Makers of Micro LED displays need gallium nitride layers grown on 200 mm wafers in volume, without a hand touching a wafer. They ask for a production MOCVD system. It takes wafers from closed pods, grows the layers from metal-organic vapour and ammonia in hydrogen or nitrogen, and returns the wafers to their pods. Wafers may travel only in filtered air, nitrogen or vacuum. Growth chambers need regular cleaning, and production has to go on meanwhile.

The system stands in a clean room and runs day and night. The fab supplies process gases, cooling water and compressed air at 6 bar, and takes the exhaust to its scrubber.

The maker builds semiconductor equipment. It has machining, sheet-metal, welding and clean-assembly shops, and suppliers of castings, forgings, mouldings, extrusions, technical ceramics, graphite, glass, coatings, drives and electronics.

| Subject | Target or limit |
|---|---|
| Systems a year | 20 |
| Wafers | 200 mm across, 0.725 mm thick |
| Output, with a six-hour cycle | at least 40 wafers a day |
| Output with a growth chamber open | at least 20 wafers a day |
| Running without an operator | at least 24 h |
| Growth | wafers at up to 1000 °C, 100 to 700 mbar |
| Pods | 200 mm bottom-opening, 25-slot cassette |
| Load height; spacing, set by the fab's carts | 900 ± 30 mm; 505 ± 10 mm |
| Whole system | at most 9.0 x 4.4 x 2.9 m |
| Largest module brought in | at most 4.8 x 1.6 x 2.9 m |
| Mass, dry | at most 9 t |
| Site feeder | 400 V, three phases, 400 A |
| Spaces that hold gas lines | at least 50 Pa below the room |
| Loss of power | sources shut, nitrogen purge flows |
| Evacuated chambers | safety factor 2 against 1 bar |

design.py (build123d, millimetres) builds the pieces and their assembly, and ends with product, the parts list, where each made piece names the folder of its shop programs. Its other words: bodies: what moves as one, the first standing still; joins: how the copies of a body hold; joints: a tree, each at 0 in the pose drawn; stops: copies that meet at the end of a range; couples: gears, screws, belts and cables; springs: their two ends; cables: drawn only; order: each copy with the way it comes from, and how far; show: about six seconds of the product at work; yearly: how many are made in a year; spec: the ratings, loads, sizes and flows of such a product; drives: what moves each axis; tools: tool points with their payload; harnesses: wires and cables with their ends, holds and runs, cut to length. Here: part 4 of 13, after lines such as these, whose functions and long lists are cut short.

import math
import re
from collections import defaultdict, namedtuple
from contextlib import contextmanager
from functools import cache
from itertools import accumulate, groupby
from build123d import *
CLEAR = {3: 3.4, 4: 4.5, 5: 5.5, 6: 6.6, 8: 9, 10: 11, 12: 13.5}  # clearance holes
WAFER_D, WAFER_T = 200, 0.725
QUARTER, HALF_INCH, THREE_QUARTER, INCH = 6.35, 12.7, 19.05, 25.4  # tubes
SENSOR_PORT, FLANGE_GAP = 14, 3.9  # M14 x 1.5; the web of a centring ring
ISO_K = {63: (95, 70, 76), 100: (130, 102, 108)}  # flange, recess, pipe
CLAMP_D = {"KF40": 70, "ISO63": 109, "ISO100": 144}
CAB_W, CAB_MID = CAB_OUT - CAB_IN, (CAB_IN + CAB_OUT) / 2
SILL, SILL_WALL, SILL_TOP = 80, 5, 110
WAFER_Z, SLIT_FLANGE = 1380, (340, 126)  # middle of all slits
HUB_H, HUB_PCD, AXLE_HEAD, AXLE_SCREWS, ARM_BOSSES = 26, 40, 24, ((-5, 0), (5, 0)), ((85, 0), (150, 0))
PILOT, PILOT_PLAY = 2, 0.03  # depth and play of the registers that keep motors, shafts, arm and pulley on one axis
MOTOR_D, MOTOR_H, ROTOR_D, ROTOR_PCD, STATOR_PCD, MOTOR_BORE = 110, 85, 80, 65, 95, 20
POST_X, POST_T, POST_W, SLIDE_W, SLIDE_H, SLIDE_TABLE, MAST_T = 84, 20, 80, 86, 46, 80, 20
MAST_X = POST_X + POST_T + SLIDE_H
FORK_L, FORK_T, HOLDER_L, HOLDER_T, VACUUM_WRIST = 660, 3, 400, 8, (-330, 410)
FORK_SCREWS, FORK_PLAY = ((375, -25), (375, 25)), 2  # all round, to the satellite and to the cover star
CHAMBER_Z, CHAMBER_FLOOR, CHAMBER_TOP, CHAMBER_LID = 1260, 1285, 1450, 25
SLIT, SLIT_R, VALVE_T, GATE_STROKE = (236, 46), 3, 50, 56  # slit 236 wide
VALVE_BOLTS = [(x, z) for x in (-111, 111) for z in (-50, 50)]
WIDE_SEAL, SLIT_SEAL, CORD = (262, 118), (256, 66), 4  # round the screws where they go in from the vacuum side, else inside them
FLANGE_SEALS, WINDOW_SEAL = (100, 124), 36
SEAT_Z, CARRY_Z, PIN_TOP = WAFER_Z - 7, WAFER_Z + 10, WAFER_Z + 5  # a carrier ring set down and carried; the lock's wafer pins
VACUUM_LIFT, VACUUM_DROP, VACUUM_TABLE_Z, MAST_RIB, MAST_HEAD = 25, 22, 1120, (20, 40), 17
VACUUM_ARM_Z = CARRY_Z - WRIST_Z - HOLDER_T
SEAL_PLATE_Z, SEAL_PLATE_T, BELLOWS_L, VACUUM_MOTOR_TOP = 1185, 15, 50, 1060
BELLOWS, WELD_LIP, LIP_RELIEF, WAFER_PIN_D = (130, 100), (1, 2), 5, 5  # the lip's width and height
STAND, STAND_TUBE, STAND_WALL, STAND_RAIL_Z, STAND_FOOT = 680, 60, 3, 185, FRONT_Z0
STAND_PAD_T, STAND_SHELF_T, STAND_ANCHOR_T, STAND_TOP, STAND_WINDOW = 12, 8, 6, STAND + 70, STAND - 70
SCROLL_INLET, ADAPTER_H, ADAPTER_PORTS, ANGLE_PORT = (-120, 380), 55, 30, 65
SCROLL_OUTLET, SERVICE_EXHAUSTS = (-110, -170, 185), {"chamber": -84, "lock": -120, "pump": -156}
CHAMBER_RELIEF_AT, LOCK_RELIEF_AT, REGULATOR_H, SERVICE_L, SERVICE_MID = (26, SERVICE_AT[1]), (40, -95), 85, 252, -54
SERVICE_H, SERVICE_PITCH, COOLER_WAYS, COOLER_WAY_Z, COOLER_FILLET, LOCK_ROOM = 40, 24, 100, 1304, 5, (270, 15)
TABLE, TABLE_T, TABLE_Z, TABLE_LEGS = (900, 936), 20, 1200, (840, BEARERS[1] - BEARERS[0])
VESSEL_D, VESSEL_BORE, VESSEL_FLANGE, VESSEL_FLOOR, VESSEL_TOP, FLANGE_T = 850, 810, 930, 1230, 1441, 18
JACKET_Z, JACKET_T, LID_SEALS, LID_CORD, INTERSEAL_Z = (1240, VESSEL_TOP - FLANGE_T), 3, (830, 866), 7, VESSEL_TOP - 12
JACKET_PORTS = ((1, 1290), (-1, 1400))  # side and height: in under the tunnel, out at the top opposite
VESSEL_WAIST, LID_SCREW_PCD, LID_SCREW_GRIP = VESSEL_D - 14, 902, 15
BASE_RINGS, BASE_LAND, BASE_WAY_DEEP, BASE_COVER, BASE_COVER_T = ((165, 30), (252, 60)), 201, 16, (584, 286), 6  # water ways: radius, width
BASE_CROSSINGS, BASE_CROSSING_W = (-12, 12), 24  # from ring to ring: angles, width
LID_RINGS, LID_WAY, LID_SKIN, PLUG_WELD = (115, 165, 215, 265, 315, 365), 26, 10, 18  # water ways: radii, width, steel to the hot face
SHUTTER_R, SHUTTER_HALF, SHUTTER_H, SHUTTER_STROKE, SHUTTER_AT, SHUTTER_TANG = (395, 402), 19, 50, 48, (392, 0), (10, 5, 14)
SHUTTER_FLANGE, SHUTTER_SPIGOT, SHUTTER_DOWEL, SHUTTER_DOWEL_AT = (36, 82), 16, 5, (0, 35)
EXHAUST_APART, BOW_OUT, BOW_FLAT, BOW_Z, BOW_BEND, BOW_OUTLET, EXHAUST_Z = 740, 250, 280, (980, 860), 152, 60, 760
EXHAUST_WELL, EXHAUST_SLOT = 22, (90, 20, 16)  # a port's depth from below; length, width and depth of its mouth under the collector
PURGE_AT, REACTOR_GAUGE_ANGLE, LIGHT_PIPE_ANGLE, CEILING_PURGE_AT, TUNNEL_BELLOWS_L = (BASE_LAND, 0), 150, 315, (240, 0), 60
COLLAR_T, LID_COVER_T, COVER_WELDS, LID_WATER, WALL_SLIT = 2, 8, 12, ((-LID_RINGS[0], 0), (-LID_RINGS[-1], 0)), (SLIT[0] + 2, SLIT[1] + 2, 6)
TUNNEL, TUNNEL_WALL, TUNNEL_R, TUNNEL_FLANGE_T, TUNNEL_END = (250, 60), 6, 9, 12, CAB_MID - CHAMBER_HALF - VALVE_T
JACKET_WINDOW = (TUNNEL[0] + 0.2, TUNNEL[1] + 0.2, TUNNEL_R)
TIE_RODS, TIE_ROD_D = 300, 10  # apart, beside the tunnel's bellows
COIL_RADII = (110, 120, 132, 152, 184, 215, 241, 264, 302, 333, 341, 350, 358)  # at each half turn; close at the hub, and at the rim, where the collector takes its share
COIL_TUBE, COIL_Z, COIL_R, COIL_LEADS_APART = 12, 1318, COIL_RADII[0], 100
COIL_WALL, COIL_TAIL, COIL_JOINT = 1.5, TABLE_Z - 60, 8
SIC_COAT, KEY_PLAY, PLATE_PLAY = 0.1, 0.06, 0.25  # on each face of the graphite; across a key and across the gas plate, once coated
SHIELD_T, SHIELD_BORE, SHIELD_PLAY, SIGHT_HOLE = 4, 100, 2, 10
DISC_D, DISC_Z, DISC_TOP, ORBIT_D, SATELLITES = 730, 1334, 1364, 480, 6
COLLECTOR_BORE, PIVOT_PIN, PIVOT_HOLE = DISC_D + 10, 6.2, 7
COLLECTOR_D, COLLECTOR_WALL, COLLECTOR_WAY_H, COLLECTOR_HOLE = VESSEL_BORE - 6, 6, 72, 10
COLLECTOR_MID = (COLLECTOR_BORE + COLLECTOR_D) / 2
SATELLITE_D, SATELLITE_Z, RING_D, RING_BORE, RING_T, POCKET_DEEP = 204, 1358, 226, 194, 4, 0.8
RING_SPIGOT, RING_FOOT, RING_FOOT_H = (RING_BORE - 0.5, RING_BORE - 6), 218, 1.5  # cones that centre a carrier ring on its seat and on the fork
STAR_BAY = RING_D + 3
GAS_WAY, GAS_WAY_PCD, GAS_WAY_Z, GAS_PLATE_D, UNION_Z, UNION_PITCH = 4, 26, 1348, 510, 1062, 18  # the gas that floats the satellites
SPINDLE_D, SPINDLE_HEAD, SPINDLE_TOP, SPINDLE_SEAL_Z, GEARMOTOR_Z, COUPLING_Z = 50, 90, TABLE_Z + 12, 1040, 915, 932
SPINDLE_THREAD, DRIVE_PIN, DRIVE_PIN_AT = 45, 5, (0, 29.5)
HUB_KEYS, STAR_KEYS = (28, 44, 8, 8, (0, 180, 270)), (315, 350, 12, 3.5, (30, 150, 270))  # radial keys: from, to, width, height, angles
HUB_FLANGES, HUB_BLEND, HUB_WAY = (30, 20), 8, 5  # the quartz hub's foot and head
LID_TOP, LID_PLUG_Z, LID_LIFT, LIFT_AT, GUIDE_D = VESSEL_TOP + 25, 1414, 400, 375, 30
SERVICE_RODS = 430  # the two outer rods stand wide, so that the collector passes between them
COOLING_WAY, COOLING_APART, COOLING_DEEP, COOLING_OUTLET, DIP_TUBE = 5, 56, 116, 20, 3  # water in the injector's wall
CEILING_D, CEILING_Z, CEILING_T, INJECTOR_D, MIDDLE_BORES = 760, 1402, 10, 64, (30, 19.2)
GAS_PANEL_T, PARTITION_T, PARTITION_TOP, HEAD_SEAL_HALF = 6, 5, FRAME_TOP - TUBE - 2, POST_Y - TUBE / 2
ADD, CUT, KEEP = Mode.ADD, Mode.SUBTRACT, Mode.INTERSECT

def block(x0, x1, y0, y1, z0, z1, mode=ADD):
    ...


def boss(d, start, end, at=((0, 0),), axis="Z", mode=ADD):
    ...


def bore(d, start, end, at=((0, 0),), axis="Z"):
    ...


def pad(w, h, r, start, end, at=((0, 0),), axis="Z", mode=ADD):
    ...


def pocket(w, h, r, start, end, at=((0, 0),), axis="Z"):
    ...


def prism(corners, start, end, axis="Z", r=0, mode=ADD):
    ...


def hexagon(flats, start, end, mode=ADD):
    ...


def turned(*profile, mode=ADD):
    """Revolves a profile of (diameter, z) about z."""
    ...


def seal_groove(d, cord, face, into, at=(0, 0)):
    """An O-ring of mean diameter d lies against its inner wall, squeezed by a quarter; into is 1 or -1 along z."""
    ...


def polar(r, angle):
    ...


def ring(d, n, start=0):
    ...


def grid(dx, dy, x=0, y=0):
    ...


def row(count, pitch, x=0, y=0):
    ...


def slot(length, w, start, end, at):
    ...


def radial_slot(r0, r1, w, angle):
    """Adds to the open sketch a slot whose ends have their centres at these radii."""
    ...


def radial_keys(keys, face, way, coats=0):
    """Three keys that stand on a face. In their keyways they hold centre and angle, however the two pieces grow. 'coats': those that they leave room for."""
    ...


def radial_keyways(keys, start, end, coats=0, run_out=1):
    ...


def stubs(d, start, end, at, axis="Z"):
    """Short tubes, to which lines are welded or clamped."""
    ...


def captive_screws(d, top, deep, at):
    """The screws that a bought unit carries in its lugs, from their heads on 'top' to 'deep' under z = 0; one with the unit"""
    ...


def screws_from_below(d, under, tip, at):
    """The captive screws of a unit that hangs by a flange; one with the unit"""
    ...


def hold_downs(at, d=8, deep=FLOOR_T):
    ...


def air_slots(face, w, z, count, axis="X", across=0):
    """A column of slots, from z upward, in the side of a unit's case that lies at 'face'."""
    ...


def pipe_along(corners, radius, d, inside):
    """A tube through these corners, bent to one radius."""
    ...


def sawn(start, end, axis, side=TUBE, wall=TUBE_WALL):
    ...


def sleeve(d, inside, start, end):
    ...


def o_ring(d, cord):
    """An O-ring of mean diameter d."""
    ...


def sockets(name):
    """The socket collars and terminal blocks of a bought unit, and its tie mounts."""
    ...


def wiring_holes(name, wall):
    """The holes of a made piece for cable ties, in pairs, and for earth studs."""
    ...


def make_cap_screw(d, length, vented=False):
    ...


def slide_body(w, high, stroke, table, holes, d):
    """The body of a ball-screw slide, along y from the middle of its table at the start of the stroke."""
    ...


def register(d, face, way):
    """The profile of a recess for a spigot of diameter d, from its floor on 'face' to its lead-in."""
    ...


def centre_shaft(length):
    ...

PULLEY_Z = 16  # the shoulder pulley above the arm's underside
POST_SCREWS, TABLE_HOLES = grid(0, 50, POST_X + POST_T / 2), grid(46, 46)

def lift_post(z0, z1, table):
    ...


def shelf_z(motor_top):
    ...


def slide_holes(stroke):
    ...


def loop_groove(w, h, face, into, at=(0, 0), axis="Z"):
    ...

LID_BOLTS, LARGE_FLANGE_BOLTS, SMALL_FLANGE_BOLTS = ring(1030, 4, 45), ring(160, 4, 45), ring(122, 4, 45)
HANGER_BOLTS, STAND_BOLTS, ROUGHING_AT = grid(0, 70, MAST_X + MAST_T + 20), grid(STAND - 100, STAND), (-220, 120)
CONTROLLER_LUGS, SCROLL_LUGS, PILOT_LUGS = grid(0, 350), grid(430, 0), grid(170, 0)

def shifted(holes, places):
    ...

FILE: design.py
@cache
def make_robot_controller():
    with BuildPart() as case:
        pad(180, 320, 6, 0, 800)
        pocket(3, 260, 0, 100, 700, grid(180, 0))
        for z in (60, 600):
            air_slots(160, 130, z, 9, "Y")
        hold_downs(CONTROLLER_LUGS, deep=STAND_SHELF_T)
        sockets("Robot controller")
    return case.part


def kf40_flange(face, s):
    """The profile of a KF40 flange, from its bore round to its neck; s is 1 where the neck lies above the face."""
    return [(d, face + s * z) for d, z in ((38, 2.5), (41.2, 2.5), (41.2, 0), (55, 0), (55, 3), (44.5, 4.4))]


@cache
def make_scroll_pump():
    x, top = SCROLL_INLET
    with BuildPart() as inlet:
        turned(*kf40_flange(top, -1), (44.5, top - 60), (38, top - 60))
    with BuildPart() as pump:
        pad(400, 260, 10, 0, 40)
        boss(300, -240, -20, [(0, 185)], "X")
        boss(200, -20, 240, [(0, 135)], "X")
        add(Pos(x, 0) * inlet.part)
        stubs(INCH, SCROLL_OUTLET[1], -140, [SCROLL_OUTLET[::2]], "Y")
        hold_downs(SCROLL_LUGS, deep=STAND_SHELF_T)
        sockets("Scroll pump")
    return pump.part


# ---------------------------------------------------------------- pieces: roughing, venting and pilot air
def centring_ring(lip, seal):
    """With its O-ring, as squeezed."""
    web = FLANGE_GAP / 2
    with BuildPart() as centring:
        lower = [(lip - 3, -web - 2), (lip, -web - 2), (lip, -web), (seal - 3, -web), (seal, -0.7)]
        turned(*lower, *[(d, -z) for d, z in reversed(lower)])
    return centring.part


def flange_clamp(d, groove):
    """One of two shells, each with a bolt into the other; 'groove' is half of its inside, from the middle plane outward."""
    high, lug = groove[-1][1] + 3, d / 2 + 8
    with BuildPart() as clamp:
        upper = [*groove, (groove[-1][0], high), (d, high)]
        turned(*upper, *[(across, -z) for across, z in reversed(upper)])
        pad(18, 18, 0, -8, 8, grid(d + 12, 0))
        block(-d, d, -d, 1, -high, high, CUT)
        bore(6, 1, 9, [(-lug, 0)], "Y")
        boss(6, -9, 9, [(lug, 0)], "Y")
        boss(10, 9, 15, [(lug, 0)], "Y")
    return clamp.part


@cache
def make_kf40_ring():
    return centring_ring(41, 54)


@cache
def make_kf40_clamp():
    return flange_clamp(CLAMP_D["KF40"], [(58, FLANGE_GAP / 2 + 2.6), (47.5, FLANGE_GAP / 2 + 4)])


@cache
def make_roughing_adapter():
    """It joins the lines from lock and transfer chamber on the pump's inlet."""
    with BuildPart() as adapter:
        turned(*kf40_flange(0, 1), (44.5, 25), (66, 25), (66, ADAPTER_H - 1), (64, ADAPTER_H), (0, ADAPTER_H), (0, ADAPTER_H - 10), (38, ADAPTER_H - 10))
        bore(INCH, 30, ADAPTER_H, grid(0, ADAPTER_PORTS))
    return adapter.part


POPPET_SEAT, POPPET_LIFT = -38, 12


@cache
def make_roughing_valve():
    """An angle valve that hangs under a KF40 port on z = 0; a spring shuts it."""
    face = -FLANGE_GAP
    with BuildPart() as valve:
        turned((38, face - 2.5), (41.2, face - 2.5), (41.2, face), (76, face), (76, -12), (44.5, -12), (44.5, -30), (38, -30))
        pad(62, 62, 6, -100, -30)
        boss(60, -175, -100)
        boss(5, -12, 8, ring(62, 6))  # captive screws
        boss(8.5, -17, -12, ring(62, 6))
        bore(38, POPPET_SEAT, -29)
        bore(54, -92, POPPET_SEAT)
        bore(12.1, -160, -92)
        boss(INCH, 30, 55, [(0, -ANGLE_PORT)], "X")
        bore(22, 0, 55, [(0, -ANGLE_PORT)], "X")
    return valve.part


@cache
def make_roughing_poppet():
    with BuildPart() as poppet:
        turned((0, POPPET_SEAT), (46, POPPET_SEAT), (46, POPPET_SEAT - 6), (12, POPPET_SEAT - 6), (12, POPPET_LIFT - 160), (0, POPPET_LIFT - 160))
    return poppet.part


def screw_in_end():
    """The sealed end of a gauge or valve that hangs under z = 0."""
    boss(SENSOR_PORT, 0, 12)
    hexagon(22, -14, 0)


@cache
def make_vacuum_gauge():
    with BuildPart() as gauge:
        screw_in_end()
        pad(42, 42, 5, -85, -14)
        bore(6, -30, 12)
        sockets("Vacuum gauge")
    return gauge.part


@cache
def make_vent_valve():
    with BuildPart() as valve:
        screw_in_end()
        pad(28, 28, 3, -45, -14)
        boss(28, 14, 52, [(0, -30)], "X")  # solenoid
        boss(QUARTER, -60, -45)
        bore(4.6, -60, 12)
        sockets("Vent valve")
    return valve.part


PILOT_PORTS, PILOT_INLET, PILOT_H = row(6, 20, y=-25), 33, 30


@cache
def make_pilot_terminal():
    """Six solenoid pilots on one base; the air comes in behind them."""
    with BuildPart() as terminal:
        pad(150, 80, 0, 0, PILOT_H)
        pad(16, 40, 0, PILOT_H, PILOT_H + 35, [(x, 5) for x, _ in PILOT_PORTS])
        bore(6, PILOT_H - 12, PILOT_H, [*PILOT_PORTS, (0, PILOT_INLET)])
        hold_downs(PILOT_LUGS, 5, GAS_PANEL_T)
        sockets("Pilot terminal")
    return terminal.part


SERVICE_PORTS = {name: (k * SERVICE_PITCH, 0) for name, k in (("air", -2), ("nitrogen", -0.5), ("water in", 1), ("water out", 2))}
VENT_OUTLETS = dict(zip(("lock", "chamber"), grid(SERVICE_PITCH, 0)))


@cache
def make_service_block():
    """The fab's air, nitrogen and water are screwed into it from below; the scroll pump and both relief valves blow through it to the scrubber."""
    with BuildPart() as bulkhead:
        pad(SERVICE_L, 40, 4, 0, SERVICE_H, [(SERVICE_MID, 0)])
        bore(INCH, 0, SERVICE_H, [(x, 0) for x in SERVICE_EXHAUSTS.values()])
        bore(SENSOR_PORT, 0, SERVICE_H, list(SERVICE_PORTS.values()))  # a sealed fitting goes into each end
    return bulkhead.part


@cache
def make_vent_regulator():
    """It gives both vent valves nitrogen at 0.3 bar, and no more of it than a relief valve passes; z points down."""
    outlets, top = list(VENT_OUTLETS.values()), 15 - REGULATOR_H
    with BuildPart() as regulator:
        screw_in_end()
        pad(38, 38, 8, top, -14)
        boss(34, 19, 60, [(0, -40)], "Y")  # spring cap, sealed at its setting
        boss(QUARTER, -REGULATOR_H, top, outlets)
        bore(4.6, top + 6, 12)
        bore(4.6, -REGULATOR_H, top + 6, outlets)
        pocket(SERVICE_PITCH + 6, 6, 0, top + 4, top + 10)
    return regulator.part


# ---------------------------------------------------------------- pieces: vacuum robot
@cache
def make_vacuum_mast():
    """A rib down its back keeps the robot upright against the air's push on the bellows."""
    (rib, deep), back, reach = MAST_RIB, MAST_X + MAST_T, 240
    with BuildPart() as mast:
        block(MAST_X, back + deep, -50, 50, VACUUM_TABLE_Z - 90, CHAMBER_Z)
        pocket(60, reach, 10, back, back + deep, grid(60 + rib, 0, 0, CHAMBER_Z - MAST_HEAD - reach / 2), "X")
        holes = [(y, VACUUM_TABLE_Z - VACUUM_DROP + z) for y, z in slide_holes(VACUUM_LIFT)]
        bore(CLEAR[6], MAST_X, MAST_X + MAST_T, holes, "X")
        bore(11, MAST_X + 13, MAST_X + MAST_T, holes, "X")
        bore(CLEAR[8], CHAMBER_Z - MAST_HEAD, CHAMBER_Z, HANGER_BOLTS)
    return mast.part


@cache
def make_vacuum_lift_actuator():
    with BuildPart() as body:
        slide_body(SLIDE_W, SLIDE_H, VACUUM_LIFT, SLIDE_TABLE, slide_holes(VACUUM_LIFT), 6)
        block(-30, 30, -105, -60, 0, 44)  # coupling case
        block(-30, 30, -241, -105, -16, 44)  # servo motor
        sockets("Vacuum lift actuator")
    return body.part


@cache
def make_vacuum_lift_post():
    return lift_post(shelf_z(VACUUM_MOTOR_TOP) - 3, SEAL_PLATE_Z, VACUUM_TABLE_Z)


def lip_relief(face, into):
    """A groove that leaves a thin lip, to which the bellows' last ring is welded from the vacuum side."""
    inner, floor = BELLOWS[1] + 2 * WELD_LIP[0], face + into * WELD_LIP[1]
    turned((inner, face), (inner + 2 * LIP_RELIEF, face), (inner + 2 * LIP_RELIEF, floor), (inner, floor), mode=CUT)


@cache
def make_seal_plate():
    with BuildPart() as plate:
        boss(144, 0, SEAL_PLATE_T)
        block(0, POST_X + POST_T, -POST_W / 2, POST_W / 2, 0, SEAL_PLATE_T)
        bore(84, 0, SEAL_PLATE_T)
        bore(BELLOWS[1], SEAL_PLATE_T - WELD_LIP[1], SEAL_PLATE_T)
        lip_relief(SEAL_PLATE_T, -1)
        seal_groove(FLANGE_SEALS[0], CORD, 0, 1)
        bore(6, 0, 11, SMALL_FLANGE_BOLTS)
        bore(CLEAR[8], 0, SEAL_PLATE_T, POST_SCREWS)
    return plate.part


@cache
def make_lift_bellows():
    return sleeve(*BELLOWS, 0, BELLOWS_L)


@cache
def make_bellows_flange():
    with BuildPart() as flange:
        turned((100, -10), (180, -10), (180, 0), (100, 0))
        seal_groove(FLANGE_SEALS[1], CORD, 0, -1)
        lip_relief(-10, 1)
        bore(CLEAR[6], -10, 0, LARGE_FLANGE_BOLTS)
    return flange.part


@cache
def make_small_flange_seal():
    return o_ring(FLANGE_SEALS[0], CORD)


@cache
def make_large_flange_seal():
    return o_ring(FLANGE_SEALS[1], CORD)


@cache
def make_coaxial_seal_housing():
    with BuildPart() as housing:
        turned((50.1, -75), (96, -75), (96, -12), (140, -12), (140, 0), (84 - PILOT_PLAY, 0), (84 - PILOT_PLAY, 3), (83, 4), (50.1, 4))
        bore(CLEAR[6], -12, 0, SMALL_FLANGE_BOLTS)
    return housing.part


OUTER_SHAFT_L = VACUUM_ARM_Z - VACUUM_MOTOR_TOP
INNER_SHAFT_L = OUTER_SHAFT_L + MOTOR_H + PULLEY_Z


@cache
def make_coaxial_outer_shaft():
    top = OUTER_SHAFT_L
    with BuildPart() as shaft:
        turned((19.1, 0), *register(ROTOR_D, 0, -1), (ROTOR_D + 6, -PILOT), (ROTOR_D + 6, 6), (50, 6), (50, top - 10), (ROTOR_D, top - 10), (ROTOR_D, top),
               (19.1, top))
        bore(CLEAR[5], 0, 6, ring(ROTOR_PCD, 3))
        bore(5, top - 10, top, ring(ROTOR_PCD, 3))
    return shaft.part


@cache
def make_coaxial_inner_shaft():
    return centre_shaft(INNER_SHAFT_L)


@cache
def make_fork_holder():
    with BuildPart() as holder:
        prism([(-32, -32), (HOLDER_L, -40), (HOLDER_L, 40), (-32, 32)], 0, HOLDER_T, r=10)
        block(HOLDER_L - 51, HOLDER_L, -50, 50, HOLDER_T - FORK_T, HOLDER_T, CUT)
        pocket(140, 36, 12, 0, HOLDER_T, [(250, 0)])
        bore(26, 0, HOLDER_T)
        bore(CLEAR[4], 0, HOLDER_T, ring(HUB_PCD, 3))
        bore(4, 0, HOLDER_T, FORK_SCREWS)
    return holder.part


@cache
def make_ring_fork():
    """A horseshoe that passes round a satellite and lifts the carrier ring, whose foot centres in its conical seat.
    Its tines follow the round end of the cover star's bay.
    """
    half, throat = STAR_BAY / 2 - FORK_PLAY, SATELLITE_D + 2 * FORK_PLAY
    tip, top, seat = FORK_L + 28, FORK_T + RING_FOOT_H, RING_FOOT / 2 + 0.2
    with BuildPart() as fork:
        prism([(HOLDER_L - 50, -40), (480, -40), (590, -half), (FORK_L, -half), (FORK_L, half), (590, half), (480, 40), (HOLDER_L - 50, 40)], 0, top)
        boss(2 * half, 0, top, [(FORK_L, 0)])
        block(tip, FORK_L + half, -half, half, 0, top, CUT)
        block(0, 480, -half, half, FORK_T, top, CUT)
        with Locations((FORK_L, 0, top - RING_FOOT_H / 2)):
            Cone(seat, seat + RING_FOOT_H, RING_FOOT_H, mode=CUT)
        bore(throat, 0, top, [(FORK_L, 0)])
        block(FORK_L, tip, -throat / 2, throat / 2, 0, top, CUT)
        bore(CLEAR[4], 0, FORK_T, FORK_SCREWS)
    return fork.part


# ---------------------------------------------------------------- pieces: reactor vessel (z as in the machine)
CYLINDERS, GUIDES = ((LIFT_AT, LIFT_AT), (-LIFT_AT, -SERVICE_RODS)), ((LIFT_AT, -LIFT_AT), (-LIFT_AT, SERVICE_RODS))
REACTOR_GAUGE_AT, LIGHT_PIPE_AT, LID_SCREWS = polar(BASE_LAND, REACTOR_GAUGE_ANGLE), polar(BASE_LAND, LIGHT_PIPE_ANGLE), ring(LID_SCREW_PCD, 4, 45)
BASE_WATER = [(-r, 0) for r, _ in reversed(BASE_RINGS)]
CYLINDER_BOLTS, BUSH_BOLTS, VESSEL_BOLTS = grid(90, 0), grid(60, 0), [polar(VESSEL_BORE / 2, a) for a in (30, 150, 210, 330)]
EXHAUSTS, COIL_LEADS, SUPPORT_ANGLES = grid(0, EXHAUST_APART), grid(0, COIL_LEADS_APART, COIL_R), (60, 180, 300)
LANTERN_BOLTS, GEARMOTOR_BOLTS, WINDOW_AT, WINDOW_BOLTS = ring(112, 3), ring(70, 4, 45), (-ORBIT_D / 2, 0), grid(0, 66)
SHUTTER_SCREWS = grid(0, 50)


@cache
def make_reactor_leg():
    return sawn(SILL_TOP, TABLE_Z - TABLE_T, "Z", STAND_TUBE, STAND_WALL)


@cache
def make_reactor_table():
    with BuildPart() as table:
        pad(*TABLE, 4, -TABLE_T, 0)
        bore(780, -TABLE_T, 0)
        pocket(*(side + 8 for side in SHUTTER_FLANGE), 12, -TABLE_T, 0, [SHUTTER_AT])
        bore(ISO_K[63][2] + 20, -TABLE_T, 0, EXHAUSTS)
        bore(GUIDE_D + 10, -TABLE_T, 0, CYLINDERS + GUIDES)
        bore(CLEAR[10], -TABLE_T, 0, VESSEL_BOLTS)
        bore(10, -TABLE_T, 0, shifted(CYLINDER_BOLTS, CYLINDERS))
        bore(6, -TABLE_T, 0, shifted(BUSH_BOLTS, GUIDES))
        wiring_holes("Reactor table", TABLE_T)
    return table.part


@cache
def make_vessel_base():
    """Water runs in its underside, round the outer ring and back round the inner; the sealed ports lie on the land between."""
    with BuildPart() as base:
        boss(VESSEL_D, TABLE_Z, VESSEL_FLOOR)
        bore(SPINDLE_HEAD + 3, TABLE_Z, VESSEL_FLOOR)
        bore(ISO_K[63][1], TABLE_Z, TABLE_Z + EXHAUST_WELL, EXHAUSTS)
        slot(*EXHAUST_SLOT[:2], VESSEL_FLOOR - EXHAUST_SLOT[2], VESSEL_FLOOR, grid(0, COLLECTOR_MID - 2))
        bore(QUARTER, TABLE_Z, VESSEL_FLOOR, [PURGE_AT])
        bore(SENSOR_PORT, TABLE_Z, VESSEL_FLOOR, [REACTOR_GAUGE_AT, LIGHT_PIPE_AT])
        bore(SHUTTER_SPIGOT, TABLE_Z, VESSEL_FLOOR, [SHUTTER_AT])
        bore(SHUTTER_DOWEL, TABLE_Z, TABLE_Z + 10, shifted([SHUTTER_DOWEL_AT], [SHUTTER_AT]))
        with BuildSketch(Plane.XY.offset(TABLE_Z)):
            for r, w in reversed(BASE_RINGS):
                Circle(r + w / 2)
                Circle(r - w / 2, mode=CUT)
            for angle in BASE_CROSSINGS:
                radial_slot(BASE_RINGS[0][0], BASE_RINGS[1][0], BASE_CROSSING_W, angle)
        extrude(amount=BASE_WAY_DEEP, mode=CUT)
        bore(12, VESSEL_FLOOR - 22, VESSEL_FLOOR, ring(2 * BASE_LAND, 3, 90))  # for eye bolts
        bore(24, TABLE_Z, VESSEL_FLOOR, COIL_LEADS)
        seal_groove(FLANGE_SEALS[1], CORD, TABLE_Z, 1)
        bore(6, TABLE_Z, TABLE_Z + 14, LARGE_FLANGE_BOLTS + shifted(SHUTTER_SCREWS, [SHUTTER_AT]))
        bore(10, TABLE_Z, TABLE_Z + 22, VESSEL_BOLTS)
        with BuildSketch(Plane.XY.offset(VESSEL_FLOOR)):
            with PolarLocations(190, len(SUPPORT_ANGLES), SUPPORT_ANGLES[0]):
                SlotCenterToCenter(180, 16.3)
        extrude(amount=-6, mode=CUT)
    return base.part


@cache
def make_base_water_cover():
    with BuildPart() as cover:
        add(sleeve(*BASE_COVER, -BASE_COVER_T, 0))
        bore(34, -BASE_COVER_T, 0, [PURGE_AT, REACTOR_GAUGE_AT, LIGHT_PIPE_AT])  # each is welded all round to the land
        bore(THREE_QUARTER, -BASE_COVER_T, 0, BASE_WATER)
    return cover.part


@cache
def make_vessel_wall():
    """Its water way reaches the flange, and runs round the tunnel."""
    low, under = JACKET_Z[0] + 8, JACKET_Z[1]
    high = under - 4
    with BuildPart() as wall:
        turned((VESSEL_BORE, VESSEL_FLOOR), (VESSEL_D, VESSEL_FLOOR), (VESSEL_D, low), (VESSEL_WAIST, low), (VESSEL_WAIST, high), (VESSEL_D, high),
               (VESSEL_D, under), (VESSEL_FLANGE, under), (VESSEL_FLANGE, VESSEL_TOP), (VESSEL_BORE + 4, VESSEL_TOP), (VESSEL_BORE, VESSEL_TOP - 4))
        for d in LID_SEALS:
            seal_groove(d, LID_CORD, VESSEL_TOP, -1)
        pocket(*WALL_SLIT, 0, VESSEL_D, [(0, WAFER_Z)], "X")
        between_seals = -sum(LID_SEALS) / 4 - 1  # the room between the O-rings is pumped
        bore(4, -VESSEL_FLANGE / 2, between_seals + 3, [(0, INTERSEAL_Z)], "X")
        bore(3, INTERSEAL_Z, VESSEL_TOP, [(between_seals, 0)])
        bore(12, under, VESSEL_TOP, LID_SCREWS)
    return wall.part


@cache
def make_water_jacket():
    with BuildPart() as jacket:
        add(sleeve(VESSEL_D + 2 * JACKET_T, VESSEL_D, *JACKET_Z))
        for side, z in JACKET_PORTS:
            bore(INCH, 0, side * VESSEL_D, [(0, z)], "X")
        pocket(*JACKET_WINDOW, 0, VESSEL_D, [(0, WAFER_Z)], "X")
    return jacket.part


def iso_k_nozzle(size, face, end):
    """An ISO-K flange with its claw groove, on a pipe that runs from its face to 'end'."""
    (d, recess, pipe), s, length = ISO_K[size], 1 if end > face else -1, abs(end - face)
    profile = [(recess, 0), (d, 0), (d, 12), (d - 5, 12), (d - 5, 10), (d - 15, 10), (d - 15, 12), (pipe, 12), (pipe, length), (recess, length)]
    with BuildPart() as nozzle:
        turned(*[(across, face + s * z) for across, z in profile])
    return nozzle.part


BOW_HALF = [(0, EXHAUST_APART / 2, TABLE_Z), (0, EXHAUST_APART / 2, BOW_Z[0]), (-BOW_OUT, BOW_FLAT / 2, BOW_Z[1])]
BOW_CORNERS = BOW_HALF + [(x, -y, z) for x, y, z in reversed(BOW_HALF)]


@cache
def make_exhaust_bow():
    """It leads both ports of the base round the drive, by equal ways, to one outlet."""
    _, inside, pipe = ISO_K[63]
    with BuildPart() as bow:
        pipe_along(BOW_CORNERS, BOW_BEND, pipe, inside)
        bore(BOW_OUTLET, BOW_Z[1] - pipe, BOW_Z[1], [(-BOW_OUT, 0)])
    return bow.part


@cache
def make_exhaust_nozzle():
    pipe = ISO_K[63][2]
    with BuildPart() as nozzle:
        add(iso_k_nozzle(63, EXHAUST_Z, BOW_Z[1] - 12))  # ISO-K63
        bore(pipe, -pipe, pipe, [(0, BOW_Z[1])], "Y")  # saddle
    return nozzle.part


@cache
def make_reactor_gauge():
    with BuildPart() as gauge:
        screw_in_end()
        boss(HALF_INCH, -35, -14)
        boss(66, -125, -35)
        bore(8, -50, 12)
        sockets("Reactor gauge")
    return gauge.part


@cache
def make_light_pipe():
    """A sapphire rod looks between two turns of the coil at the disc's underside."""
    with BuildPart() as probe:
        screw_in_end()
        boss(20, -70, -14)
        boss(4, 12, DISC_Z - TABLE_Z - 5)
        sockets("Light pipe")
    return probe.part


@cache
def make_slit_tunnel():
    """Nitrogen enters its roof, and sweeps it toward the shutter."""
    with BuildPart() as tunnel:
        pad(*TUNNEL, TUNNEL_R, VESSEL_BORE / 2 - 10, TUNNEL_END - TUNNEL_FLANGE_T - TUNNEL_BELLOWS_L, axis="X")
        pocket(*(side - 2 * TUNNEL_WALL for side in TUNNEL), TUNNEL_R - TUNNEL_WALL, 0, TUNNEL_END, axis="X")
        bore(VESSEL_WAIST, -TUNNEL[1], TUNNEL[1])  # saddle
        bore(QUARTER, 0, TUNNEL[1], [(CAB_MID - LINE_V, 0)])
    return tunnel.part


@cache
def make_tunnel_bellows():
    """It takes up the cabinet's setting, and is pushed back to change the slit valve.
    Two tie rods, locked by their nuts after docking, bear the 1.8 kN of the vacuum, so that none of it reaches stand or table.
    """
    (w, h), cuff, ply = TUNNEL, 8, 0.4
    with BuildPart() as bellows:
        pad(w, h, TUNNEL_R, -TUNNEL_BELLOWS_L, 0)
        for z in (-TUNNEL_BELLOWS_L, -cuff):  # lugs
            pad(TIE_RODS + 30, 40, 5, z, z + cuff)
        boss(TIE_ROD_D, -TUNNEL_BELLOWS_L - 14, -cuff, grid(TIE_RODS, 0))
        for rod in grid(TIE_RODS, 0):
            for z in (-TUNNEL_BELLOWS_L - 8, cuff - TUNNEL_BELLOWS_L):
                prism(shifted(ring(18.5, 6), [rod]), z, z + 8)
        for z in range(cuff + 4 - TUNNEL_BELLOWS_L, -cuff, 8):
            pad(w + 16, h + 16, TUNNEL_R + 8, z, z + 4)
            pocket(w + 16 - 2 * ply, h + 16 - 2 * ply, TUNNEL_R + 8 - ply, z + ply, z + 4 - ply)
        pocket(w - 2 * ply, h - 2 * ply, TUNNEL_R - ply, cuff - TUNNEL_BELLOWS_L, -cuff)
        pocket(w - 2 * TUNNEL_WALL, h - 2 * TUNNEL_WALL, TUNNEL_R - TUNNEL_WALL, -TUNNEL_BELLOWS_L, 0)
    return bellows.part


@cache
def make_tunnel_flange():
    with BuildPart() as flange:
        pad(*SLIT_FLANGE, 6, -TUNNEL_FLANGE_T, 0)
        pocket(*SLIT, SLIT_R, -TUNNEL_FLANGE_T, 0)
        loop_groove(*SLIT_SEAL, 0, -1)
        bore(CLEAR[8], -TUNNEL_FLANGE_T, 0, VALVE_BOLTS)
    return flange.part


@cache
def make_tunnel_collar():
    """It closes the hole in the cabinet's wall through which the tunnel's flange passes."""
    with BuildPart() as collar:
        pad(SLIT_FLANGE[0] + 30, SLIT_FLANGE[1] + 30, 6, -COLLAR_T, 0)
        pocket(TUNNEL[0] + 0.2, TUNNEL[1] + 0.2, TUNNEL_R, -COLLAR_T, 0)
    return collar.part


@cache
def make_inner_lid_seal():
    return o_ring(LID_SEALS[0], LID_CORD)


@cache
def make_outer_lid_seal():
    return o_ring(LID_SEALS[1], LID_CORD)


@cache
def make_exhaust_collector():
    """Gas falls through a ring of holes round the disc into a channel that lies over both exhaust ports.
    It lifts straight out past coil and disc. The coil warms it, which keeps the deposit from choking its holes.
    """
    floor, roof, top = VESSEL_FLOOR, VESSEL_FLOOR + COLLECTOR_WAY_H, DISC_TOP - 2
    inner, outer = COLLECTOR_BORE + 2 * COLLECTOR_WALL, COLLECTOR_D - 2 * COLLECTOR_WALL
    with BuildPart() as collector:
        turned((COLLECTOR_BORE, floor), (inner, floor), (inner, roof), (outer, roof), (outer, floor), (COLLECTOR_D, floor), (COLLECTOR_D, top), (COLLECTOR_BORE, top))
        bore(COLLECTOR_HOLE, roof, top, ring(COLLECTOR_MID, 36, 5))
        with BuildSketch(Plane.XY.offset(top)):  # the shutter sinks into it
            SlotArc(Edge.make_three_point_arc(*(polar(SHUTTER_R[0] + 9, a * (SHUTTER_HALF + 0.5)) for a in (-1, 0, 1))), 20)
            with Locations(SHUTTER_AT):
                Circle(13)
        extrude(amount=-SHUTTER_H - 1, mode=CUT)
        bore(13, floor, top, [SHUTTER_AT])
    return collector.part


SHUTTER_Z = DISC_TOP - 2 - SHUTTER_H + SHUTTER_STROKE


@cache
def make_slit_shutter():
    """It closes the slit during growth, and sinks flush with the collector for the fork."""
    inner, outer = SHUTTER_R
    with BuildPart() as shutter:
        with BuildSketch():
            SlotArc(Edge.make_three_point_arc(*(polar((inner + outer) / 2, a * SHUTTER_HALF) for a in (-1, 0, 1))), outer - inner)
            with Locations(SHUTTER_AT):
                Circle(9)
            fillet([v for v in vertices() if 1 < abs(v.Y) < 10], 5)
        extrude(amount=SHUTTER_H)
        slot(SHUTTER_TANG[0] + 0.3, SHUTTER_TANG[1] + 0.25, 0, SHUTTER_TANG[2], [SHUTTER_AT])
    return shutter.part


@cache
def make_shutter_drive():
    """Spigot and dowel set the angle of the rod's tang, and so the shutter's, within 0.1 degree. The flange seals on the base."""
    with BuildPart() as case:
        pad(*SHUTTER_FLANGE, 8, -10, 0)
        boss(SHUTTER_SPIGOT - PILOT_PLAY, 0, 12)
        boss(SHUTTER_DOWEL - PILOT_PLAY, 0, 6, [SHUTTER_DOWEL_AT])
        turned((20, 0), (28, 0), (28, -2.25), (20, -2.25), mode=CUT)
        turned((20, -2.25), (26.4, -2.25), (26.4, -0.5), (25.4, 0), (21, 0), (20, -0.5))  # its O-ring, as squeezed
        boss(32, -130, -10)  # round the bellows and the lead screw
        pad(35, 35, 3, -175, -130)
        screws_from_below(6, -10, 10, SHUTTER_SCREWS)
        bore(10.1, -70, 12)
        sockets("Shutter drive")
    return case.part


@cache
def make_shutter_rod():
    (length, w, high), top = SHUTTER_TANG, SHUTTER_Z - TABLE_Z
    with BuildPart() as rod:
        boss(length, -20, top - 1)
        with BuildSketch(Plane.XY.offset(top - 1)):
            SlotOverall(length - 0.1, w)
        extrude(amount=high + 1)
    return rod.part


@cache
def make_coil_support():
    top, tip = COIL_Z - COIL_TUBE / 2, COIL_RADII[-1] + 8
    with BuildPart() as support:
        prism([(100, VESSEL_FLOOR - 6), (280, VESSEL_FLOOR - 6), (280, top - 40), (tip, top - 16), (tip, top), (100, top)], -8, 8, "Y")
    return support.part


def coil_way(outer):
    """A flat spiral of half circles, with both leads bent down. It takes two lengths of tube, the inner and the outer."""
    ends = [(-1) ** k * r for k, r in enumerate(COIL_RADII)]
    ends, under = ends[COIL_JOINT:] if outer else ends[: COIL_JOINT + 1], COIL_Z - 33
    with BuildLine(mode=Mode.PRIVATE) as way:
        if not outer:
            FilletPolyline((*COIL_LEADS[0], COIL_TAIL), (*COIL_LEADS[0], COIL_Z), (COIL_R, 0, COIL_Z), radius=30)
        for a, b in zip(ends, ends[1:]):
            ThreePointArc((a, 0, COIL_Z), ((a + b) / 2, (a - b) / 2, COIL_Z), (b, 0, COIL_Z))
        if outer:
            FilletPolyline((b, 0, COIL_Z), (b, 26, COIL_Z), (b - 15, 110, under), (*COIL_LEADS[1], under), (*COIL_LEADS[1], COIL_TAIL), radius=30)
    return way.wire()


def induction_coil(outer):
    """Cooling water runs through it."""
    way = coil_way(outer)
    with BuildPart() as coil:
        with BuildSketch(Plane(way @ 0, z_dir=way % 0)):
            Circle(COIL_TUBE / 2)
            Circle(COIL_TUBE / 2 - COIL_WALL, mode=CUT)
        sweep(path=way)
    return coil.part


@cache
def make_inner_coil():
    return induction_coil(outer=False)


@cache
def make_outer_coil():
    return induction_coil(outer=True)


@cache
def make_heat_shield():
    """Opaque quartz on the coil, centred by the collector: it throws the disc's heat back, and keeps the purge gas round the coil."""
    with BuildPart() as shield:
        boss(COLLECTOR_BORE - SHIELD_PLAY, 0, SHIELD_T)
        bore(SHIELD_BORE, 0, SHIELD_T)
        bore(SIGHT_HOLE, 0, SHIELD_T, [LIGHT_PIPE_AT])
    return shield.part


@cache
def make_coil_feedthrough():
    """Only its alumina sleeve sees the heat shield. The seal lies outside, under the nut, on the water-cooled tube."""
    with BuildPart() as gland:
        boss(24, 0, 28)
        boss(20, 28, 50)  # the sleeve stands 20 above the floor
        hexagon(32, -12, 0)
        boss(20, -22, -12)
        hexagon(24, -36, -22)
        bore(COIL_TUBE, -36, 50)
    return gland.part


# ---------------------------------------------------------------- pieces: disc and its drive
SEAL_WATER, LANTERN_WINDOW = grid(40, 0, 0, TABLE_Z - 30), (50, 76, 12, GEARMOTOR_Z + 56)

def union_ports(d, r0, r1):
    """One radial hole for each satellite, each at its own height."""
    for k in range(SATELLITES):
        with Locations(Rot(0, 0, 360 * k / SATELLITES) * Pos((r0 + r1) / 2, 0, UNION_Z + k * UNION_PITCH) * Rot(0, 90, 0)):
            Cylinder(d / 2, r1 - r0, mode=CUT)


@cache
def make_spindle_seal_housing():
    inside = SPINDLE_D + 20.1
    with BuildPart() as housing:
        turned((inside, SPINDLE_SEAL_Z), (130, SPINDLE_SEAL_Z), (130, TABLE_Z - 12), (180, TABLE_Z - 12), (180, TABLE_Z), (inside, TABLE_Z))
        for k in range(SATELLITES):
            bore(inside + 8, UNION_Z + k * UNION_PITCH - 4, UNION_Z + k * UNION_PITCH + 4)
        bore(QUARTER, 30, 66, [(0, UNION_Z + k * UNION_PITCH) for k in range(SATELLITES)], "X")
        bore(8, 45, 66, SEAL_WATER, "X")
        screws_from_below(6, TABLE_Z - 12, TABLE_Z + 9, LARGE_FLANGE_BOLTS)
        bore(6, SPINDLE_SEAL_Z, SPINDLE_SEAL_Z + 14, LANTERN_BOLTS)
    return housing.part


@cache
def make_spindle_seal_rotor():
    """A pin keeps its gas ports on the spindle's. Seven O-rings in its bore part the ports from each other, the reactor and the room."""
    top = TABLE_Z - 2
    with BuildPart() as rotor:
        add(sleeve(SPINDLE_D + 20, SPINDLE_D, SPINDLE_SEAL_Z - 2, top))
        boss(DRIVE_PIN - PILOT_PLAY, top, top + 10, [DRIVE_PIN_AT])
        union_ports(GAS_WAY, 20, 40)
        for z in [UNION_Z + (k - 0.5) * UNION_PITCH for k in range(SATELLITES + 1)]:  # each ring in its groove, as squeezed
            bore(SPINDLE_D + 4, z - 1.8, z + 1.8)
            turned((SPINDLE_D + 4, z - 1.4), (SPINDLE_D + 4, z + 1.4), (SPINDLE_D, z + 0.8), (SPINDLE_D, z - 0.8))
    return rotor.part


@cache
def make_spindle():
    """Its head lies in the cooled base, and seats only with the rotor's pin in its hole. The thread passes the rotor's O-rings untouched."""
    foot, step_z, collar = COUPLING_Z + 44, SPINDLE_SEAL_Z - 22, TABLE_Z - 2
    with BuildPart() as spindle:
        turned((0, foot), (18, foot), (19, foot + 0.5), (19, step_z - 2), (23, step_z), (SPINDLE_THREAD - 2, step_z), (SPINDLE_THREAD, step_z + 1),
               (SPINDLE_THREAD, SPINDLE_SEAL_Z + 3), (SPINDLE_D, SPINDLE_SEAL_Z + 10), (SPINDLE_D, collar), (68, collar), (68, collar + 4),
               (SPINDLE_HEAD, collar + 4), (SPINDLE_HEAD, SPINDLE_TOP), (0, SPINDLE_TOP))
        radial_keys(HUB_KEYS, SPINDLE_TOP, 1)
        bore(CLEAR[DRIVE_PIN], collar, SPINDLE_TOP, [DRIVE_PIN_AT])  # half a degree each way; the ports overlap for eight
        for k, at in enumerate(ring(GAS_WAY_PCD, SATELLITES)):
            bore(GAS_WAY, UNION_Z + k * UNION_PITCH - 4, SPINDLE_TOP, [at])
        union_ports(3, GAS_WAY_PCD / 2, SPINDLE_D)
    return spindle.part


@cache
def make_spindle_nut():
    with BuildPart() as nut:
        add(sleeve(65, SPINDLE_THREAD, -10, 0))
        pocket(6, 6, 0, -10, 0, ring(65, 4))
    return nut.part


@cache
def make_drive_lantern():
    low, top = GEARMOTOR_Z, SPINDLE_SEAL_Z
    with BuildPart() as lantern:
        turned((50, low), (96, low), (96, top - 10), (130, top - 10), (130, top), (82, top), (82, low + 12), (50, low + 12))
        pocket(*LANTERN_WINDOW[:3], -60, 60, [(0, LANTERN_WINDOW[3])], "Y")  # for the coupling's screws
        bore(CLEAR[6], top - 10, top, LANTERN_BOLTS)
        bore(5, low, low + 12, GEARMOTOR_BOLTS)
    return lantern.part


@cache
def make_spindle_coupling():
    with BuildPart() as coupling:
        turned((16, 0), (55, 0), (55, 22), (48, 22), (48, 47), (55, 47), (55, 69), (19, 69), (19, 44), (40, 44), (40, 25), (16, 25))
        for z in (0, 49):
            block(0, 30, -0.75, 0.75, z, z + 20, CUT)
    return coupling.part


@cache
def make_disc_gearmotor():
    with BuildPart() as case:
        pad(62, 62, 4, -8, 0)
        boss(50, 0, 5)
        boss(60, -70, -8)
        pad(60, 60, 5, -220, -70)
        screws_from_below(5, -8, 12, GEARMOTOR_BOLTS)
        bore(16.1, -50, 5)
        sockets("Disc gearmotor")
    return case.part


@cache
def make_disc_gearmotor_shaft():
    with BuildPart() as shaft:
        boss(16, -48, 40)
    return shaft.part


@cache
def make_disc_hub():
    """A spool of opaque quartz: it carries the hot graphite, and keeps its heat from spindle and seal. Its keyways fit one way only."""
    foot, head = SPINDLE_TOP + HUB_FLANGES[0], DISC_Z - HUB_FLANGES[1]
    with BuildPart() as hub:
        turned((0, SPINDLE_TOP), (SPINDLE_HEAD, SPINDLE_TOP), (SPINDLE_HEAD, foot), (SPINDLE_D, foot), (SPINDLE_D, head), (SPINDLE_HEAD, head),
               (SPINDLE_HEAD, DISC_Z), (0, DISC_Z))
        fillet(hub.edges().filter_by(GeomType.CIRCLE).group_by(SortBy.RADIUS)[0], HUB_BLEND)
        radial_keyways(HUB_KEYS, SPINDLE_TOP, DISC_Z, run_out=10)
        bore(HUB_WAY, SPINDLE_TOP, DISC_Z, ring(GAS_WAY_PCD, SATELLITES))
    return hub.part


ORBIT, GAS_RISERS = ring(ORBIT_D, SATELLITES), ORBIT_D - 26


@cache
def make_gas_plate():
    """It lies in the disc's underside, turns it, and leads each gas way out to its pocket."""
    with BuildPart() as plate:
        prism(ring(GAS_PLATE_D - (PLATE_PLAY + 4 * SIC_COAT) / math.cos(math.pi / SATELLITES), SATELLITES), DISC_Z, GAS_WAY_Z, r=30)
        radial_keys(HUB_KEYS, DISC_Z, -1, coats=1)
        bore(GAS_WAY, DISC_Z, GAS_WAY_Z, ring(GAS_WAY_PCD, SATELLITES))
        with BuildSketch(Plane.XY.offset(GAS_WAY_Z)):
            with PolarLocations((GAS_RISERS + GAS_WAY_PCD) / 4, SATELLITES):
                SlotCenterToCenter((GAS_RISERS - GAS_WAY_PCD) / 2, 6)
        extrude(amount=-3, mode=CUT)
    return plate.part


@cache
def make_planet_disc():
    """Gas rises in each pocket and runs out along three spiral grooves, which floats and turns the satellite."""
    with BuildSketch() as grooves:
        Circle(18)
        for k in range(3):
            SlotArc(Edge.make_three_point_arc(*(polar(r, 120 * k + a) for r, a in ((14, 0), (52, 48), (88, 105)))), 5)
        Circle(8, mode=CUT)
    with BuildPart() as disc:
        boss(DISC_D, DISC_Z, DISC_TOP)
        bore(SATELLITE_D + 2, SATELLITE_Z, DISC_TOP, ORBIT)
        boss(PIVOT_PIN, SATELLITE_Z, DISC_TOP, ORBIT)
        with BuildSketch(Plane.XY.offset(SATELLITE_Z)):
            with PolarLocations(ORBIT_D / 2, SATELLITES):
                add(grooves.sketch)
        extrude(amount=-1, mode=CUT)
        prism(ring(GAS_PLATE_D, SATELLITES), DISC_Z, GAS_WAY_Z, r=30, mode=CUT)
        radial_keyways(STAR_KEYS, DISC_TOP, DISC_TOP - STAR_KEYS[3] - 0.5, coats=2)
        bore(3, GAS_WAY_Z, SATELLITE_Z, ring(GAS_RISERS, SATELLITES))
    return disc.part


@cache
def make_cover_star():
    """It lies flush with the wafers; its bays are open to the rim for the fork."""
    top = SEAT_Z + RING_T
    with BuildPart() as cover:
        with BuildSketch(Plane.XY.offset(DISC_TOP)):
            Circle(DISC_D / 2)
            with PolarLocations(ORBIT_D / 2 + 100, SATELLITES):
                SlotCenterToCenter(200, STAR_BAY, mode=CUT)
            fillet([v for v in vertices() if math.hypot(v.X, v.Y) > DISC_D / 2 - 1], 6)
        extrude(amount=top - DISC_TOP)
        radial_keys(STAR_KEYS, DISC_TOP, -1)
        bore(6, top - 8, top, [polar(ORBIT_D / 2, 30)])  # index mark: the optical head reads it at each turn
    return cover.part


@cache
def make_satellite():
    with BuildPart() as satellite:
        turned((0, SATELLITE_Z + 7), (PIVOT_HOLE, SATELLITE_Z + 7), (PIVOT_HOLE, SATELLITE_Z), (SATELLITE_D - 2, SATELLITE_Z), (SATELLITE_D, SATELLITE_Z + 1),
               (SATELLITE_D, SEAT_Z), (RING_SPIGOT[0], SEAT_Z), (RING_SPIGOT[1], SEAT_Z + 3), (0, SEAT_Z + 3))
    return satellite.part


@cache
def make_carrier_ring():
    ledge = RING_T - POCKET_DEEP
    with BuildPart() as carrier:
        turned((RING_BORE, 0), (RING_FOOT, 0), (RING_FOOT + 2 * RING_FOOT_H, RING_FOOT_H), (RING_D, RING_FOOT_H), (RING_D, RING_T), (WAFER_D + 2.2, RING_T),
               (WAFER_D + 1, RING_T - 0.35), (WAFER_D + 1, ledge), (RING_BORE, ledge))  # wafer pocket 201, with a lead-in
    return carrier.part


# ---------------------------------------------------------------- pieces: reactor lid and its lift
@cache
def make_reactor_lid():
    with BuildPart() as lid:
        with BuildSketch(Plane.XY.offset(VESSEL_TOP)):
            Circle(VESSEL_FLANGE / 2)
            for x, y in CYLINDERS + GUIDES:
                radial_slot(VESSEL_BORE / 4, math.hypot(x, y), 76, math.degrees(math.atan2(y, x)))
            fillet([v for v in vertices() if abs(math.hypot(v.X, v.Y) - VESSEL_FLANGE / 2) < 1 and abs(v.Y) > 1], 20)
        extrude(amount=LID_TOP - VESSEL_TOP)
        boss(VESSEL_BORE - 4, LID_PLUG_Z, VESSEL_TOP)
        with BuildSketch(Plane.XY.offset(LID_TOP)):  # water, close behind the hot face: both ways round each ring, and across to the next
            for r in reversed(LID_RINGS):
                if abs(r - ORBIT_D / 2) < 50:  # these end beside the window
                    SlotArc(Edge.make_three_point_arc(*(polar(r, a) for a in (-160, 0, 160))), LID_WAY)
                else:
                    Circle(r + LID_WAY / 2)
                    Circle(r - LID_WAY / 2, mode=CUT)
            for r0, r1, angle in zip(LID_RINGS, LID_RINGS[1:], (10, 159, 10, 159, 4)):
                for side in (-1, 1):
                    radial_slot(r0, r1, LID_WAY - 2, side * angle)
        extrude(amount=LID_PLUG_Z + LID_SKIN - LID_TOP, mode=CUT)
        bore(INJECTOR_D + 0.2, LID_PLUG_Z, LID_TOP)
        seal_groove(FLANGE_SEALS[0], CORD, LID_TOP, -1)
        bore(6, LID_TOP - 14, LID_TOP, SMALL_FLANGE_BOLTS + shifted(WINDOW_BOLTS, [WINDOW_AT]))
        bore(20, LID_PLUG_Z, LID_TOP, [WINDOW_AT])
        seal_groove(WINDOW_SEAL, CORD, LID_TOP, -1, WINDOW_AT)
        bore(QUARTER, LID_PLUG_Z, LID_TOP, [CEILING_PURGE_AT])
        bore(CLEAR[12], VESSEL_TOP, LID_TOP, [*CYLINDERS, *GUIDES, *LID_SCREWS])
    return lid.part


@cache
def make_lid_water_cover():
    with BuildPart() as cover:
        add(sleeve(790, 170, 0, LID_COVER_T))
        bore(96, 0, LID_COVER_T, [WINDOW_AT])
        bore(PLUG_WELD, 0, LID_COVER_T, ring(ORBIT_D, COVER_WELDS))  # each is welded all round to the land between two channels
        bore(INCH, 0, LID_COVER_T, LID_WATER)
    return cover.part


LID_SCREW_L = LID_TOP - VESSEL_TOP + LID_SCREW_GRIP


@cache
def make_lid_screw():
    """Four draw the lid onto its metal stop, at 20 kN each. They are silver-plated against galling, and come out before the lid is raised."""
    return make_cap_screw(12, LID_SCREW_L)


INJECTOR_LEVELS = (CEILING_Z - 6, CEILING_Z - 12, CEILING_Z - 19)  # undersides of the three lips
INJECTOR_TOPS, INJECTOR_PORTS = (LID_TOP + 60, LID_TOP + 100, LID_TOP + 115), (LID_TOP + 35, LID_TOP + 80)
MIDDLE_DEEP = INJECTOR_TOPS[1] - 8 - INJECTOR_LEVELS[1]


@cache
def make_injector_body():
    """Three tubes, one within the other: ammonia leaves above and below, the metal-organics between. The outer one is water-cooled."""
    top = INJECTOR_TOPS[0]
    with BuildPart() as body:
        turned((48, INJECTOR_LEVELS[0]), (INJECTOR_D, INJECTOR_LEVELS[0]), (INJECTOR_D, LID_TOP), (140, LID_TOP), (140, LID_TOP + 12), (INJECTOR_D, LID_TOP + 12),
               (INJECTOR_D, top), (38, top), (38, top - 10), (48, top - 10))
        bore(HALF_INCH, 0, INJECTOR_D, [(0, INJECTOR_PORTS[0])], "X")
        bore(CLEAR[6], LID_TOP, top, SMALL_FLANGE_BOLTS)
        bore(COOLING_WAY, top - COOLING_DEEP, top, grid(0, COOLING_APART))  # water goes down a dip tube, and rises round it
        for _, y in grid(0, COOLING_APART):
            bore(COOLING_WAY - 1, y, 2 * y, [(0, top - COOLING_OUTLET)], "Y")
    return body.part


@cache
def make_injector_middle_tube():
    """Its shoulder stops under the body's top, which sets the gap between the lips."""
    lip, shoulder, top = INJECTOR_LEVELS[1], INJECTOR_TOPS[0] - 10, INJECTOR_TOPS[1]
    wide, narrow = MIDDLE_BORES
    with BuildPart() as middle:
        turned((wide, lip), (60, lip), (60, lip + 2), (40, lip + 2), (40, shoulder), (37.9, shoulder), (37.9, top - 1), (36, top), (narrow, top),
               (narrow, lip + MIDDLE_DEEP), (wide, lip + MIDDLE_DEEP))
        bore(HALF_INCH, 0, INJECTOR_D, [(0, INJECTOR_PORTS[1])], "X")
    return middle.part


@cache
def make_injector_inner_tube():
    lip, shoulder, top = INJECTOR_LEVELS[2], INJECTOR_LEVELS[1] + MIDDLE_DEEP, INJECTOR_TOPS[2]
    with BuildPart() as inner:
        turned((15.75, lip), (60, lip), (60, lip + 2), (24, lip + 2), (24, shoulder), (THREE_QUARTER, shoulder), (THREE_QUARTER, top), (15.75, top))  # weld end 19.05
    return inner.part


@cache
def make_ceiling():
    top = CEILING_Z + CEILING_T
    with BuildPart() as ceiling:
        turned((INJECTOR_D + 1, CEILING_Z), (CEILING_D, CEILING_Z), (CEILING_D, top - 1), (CEILING_D - 2, top), (110, top), (110, LID_PLUG_Z),
               (INJECTOR_D + 1, LID_PLUG_Z))
        bore(8, CEILING_Z, LID_PLUG_Z, [WINDOW_AT])
    return ceiling.part


@cache
def make_ceiling_nut():
    with BuildPart() as nut:
        turned((INJECTOR_D, INJECTOR_LEVELS[0]), (90, INJECTOR_LEVELS[0]), (120, CEILING_Z - 2), (120, CEILING_Z), (INJECTOR_D, CEILING_Z))
        bore(4, INJECTOR_LEVELS[0], CEILING_Z, grid(78, 0))  # for a pin spanner
    return nut.part


@cache
def make_optical_head():
    with BuildPart() as head:
        boss(84, 0, 12)
        boss(44, 12, 50)
        pad(90, 50, 6, 50, 170)
        bore(20, 0, 8)
        captive_screws(6, 12, 9, WINDOW_BOLTS)
        sockets("Optical head")
    return head.part


@cache
def make_window_seal():
    return o_ring(WINDOW_SEAL, CORD)


@cache
def make_lid_cylinder():
    """It hangs under the table by its front flange, on z = 0."""
    with BuildPart() as case:
        pad(116, 64, 8, -15, 0)
        pad(64, 64, 8, -LID_LIFT - 190, -15)
        pad(60, 60, 5, -LID_LIFT - 350, -LID_LIFT - 190)  # servo motor
        boss(GUIDE_D + 8, 0, 15)  # wiper
        bore(25.1, -LID_LIFT - 80, 15)
        screws_from_below(10, -15, TABLE_T, CYLINDER_BOLTS)
        sockets("Lid cylinder")
    return case.part


ROD_TOP = VESSEL_TOP - TABLE_Z + TABLE_T


def lid_rod(d, below):
    with BuildPart() as rod:
        boss(d, -LID_LIFT - below, ROD_TOP)
        bore(12, ROD_TOP - 26, ROD_TOP)
    return rod.part
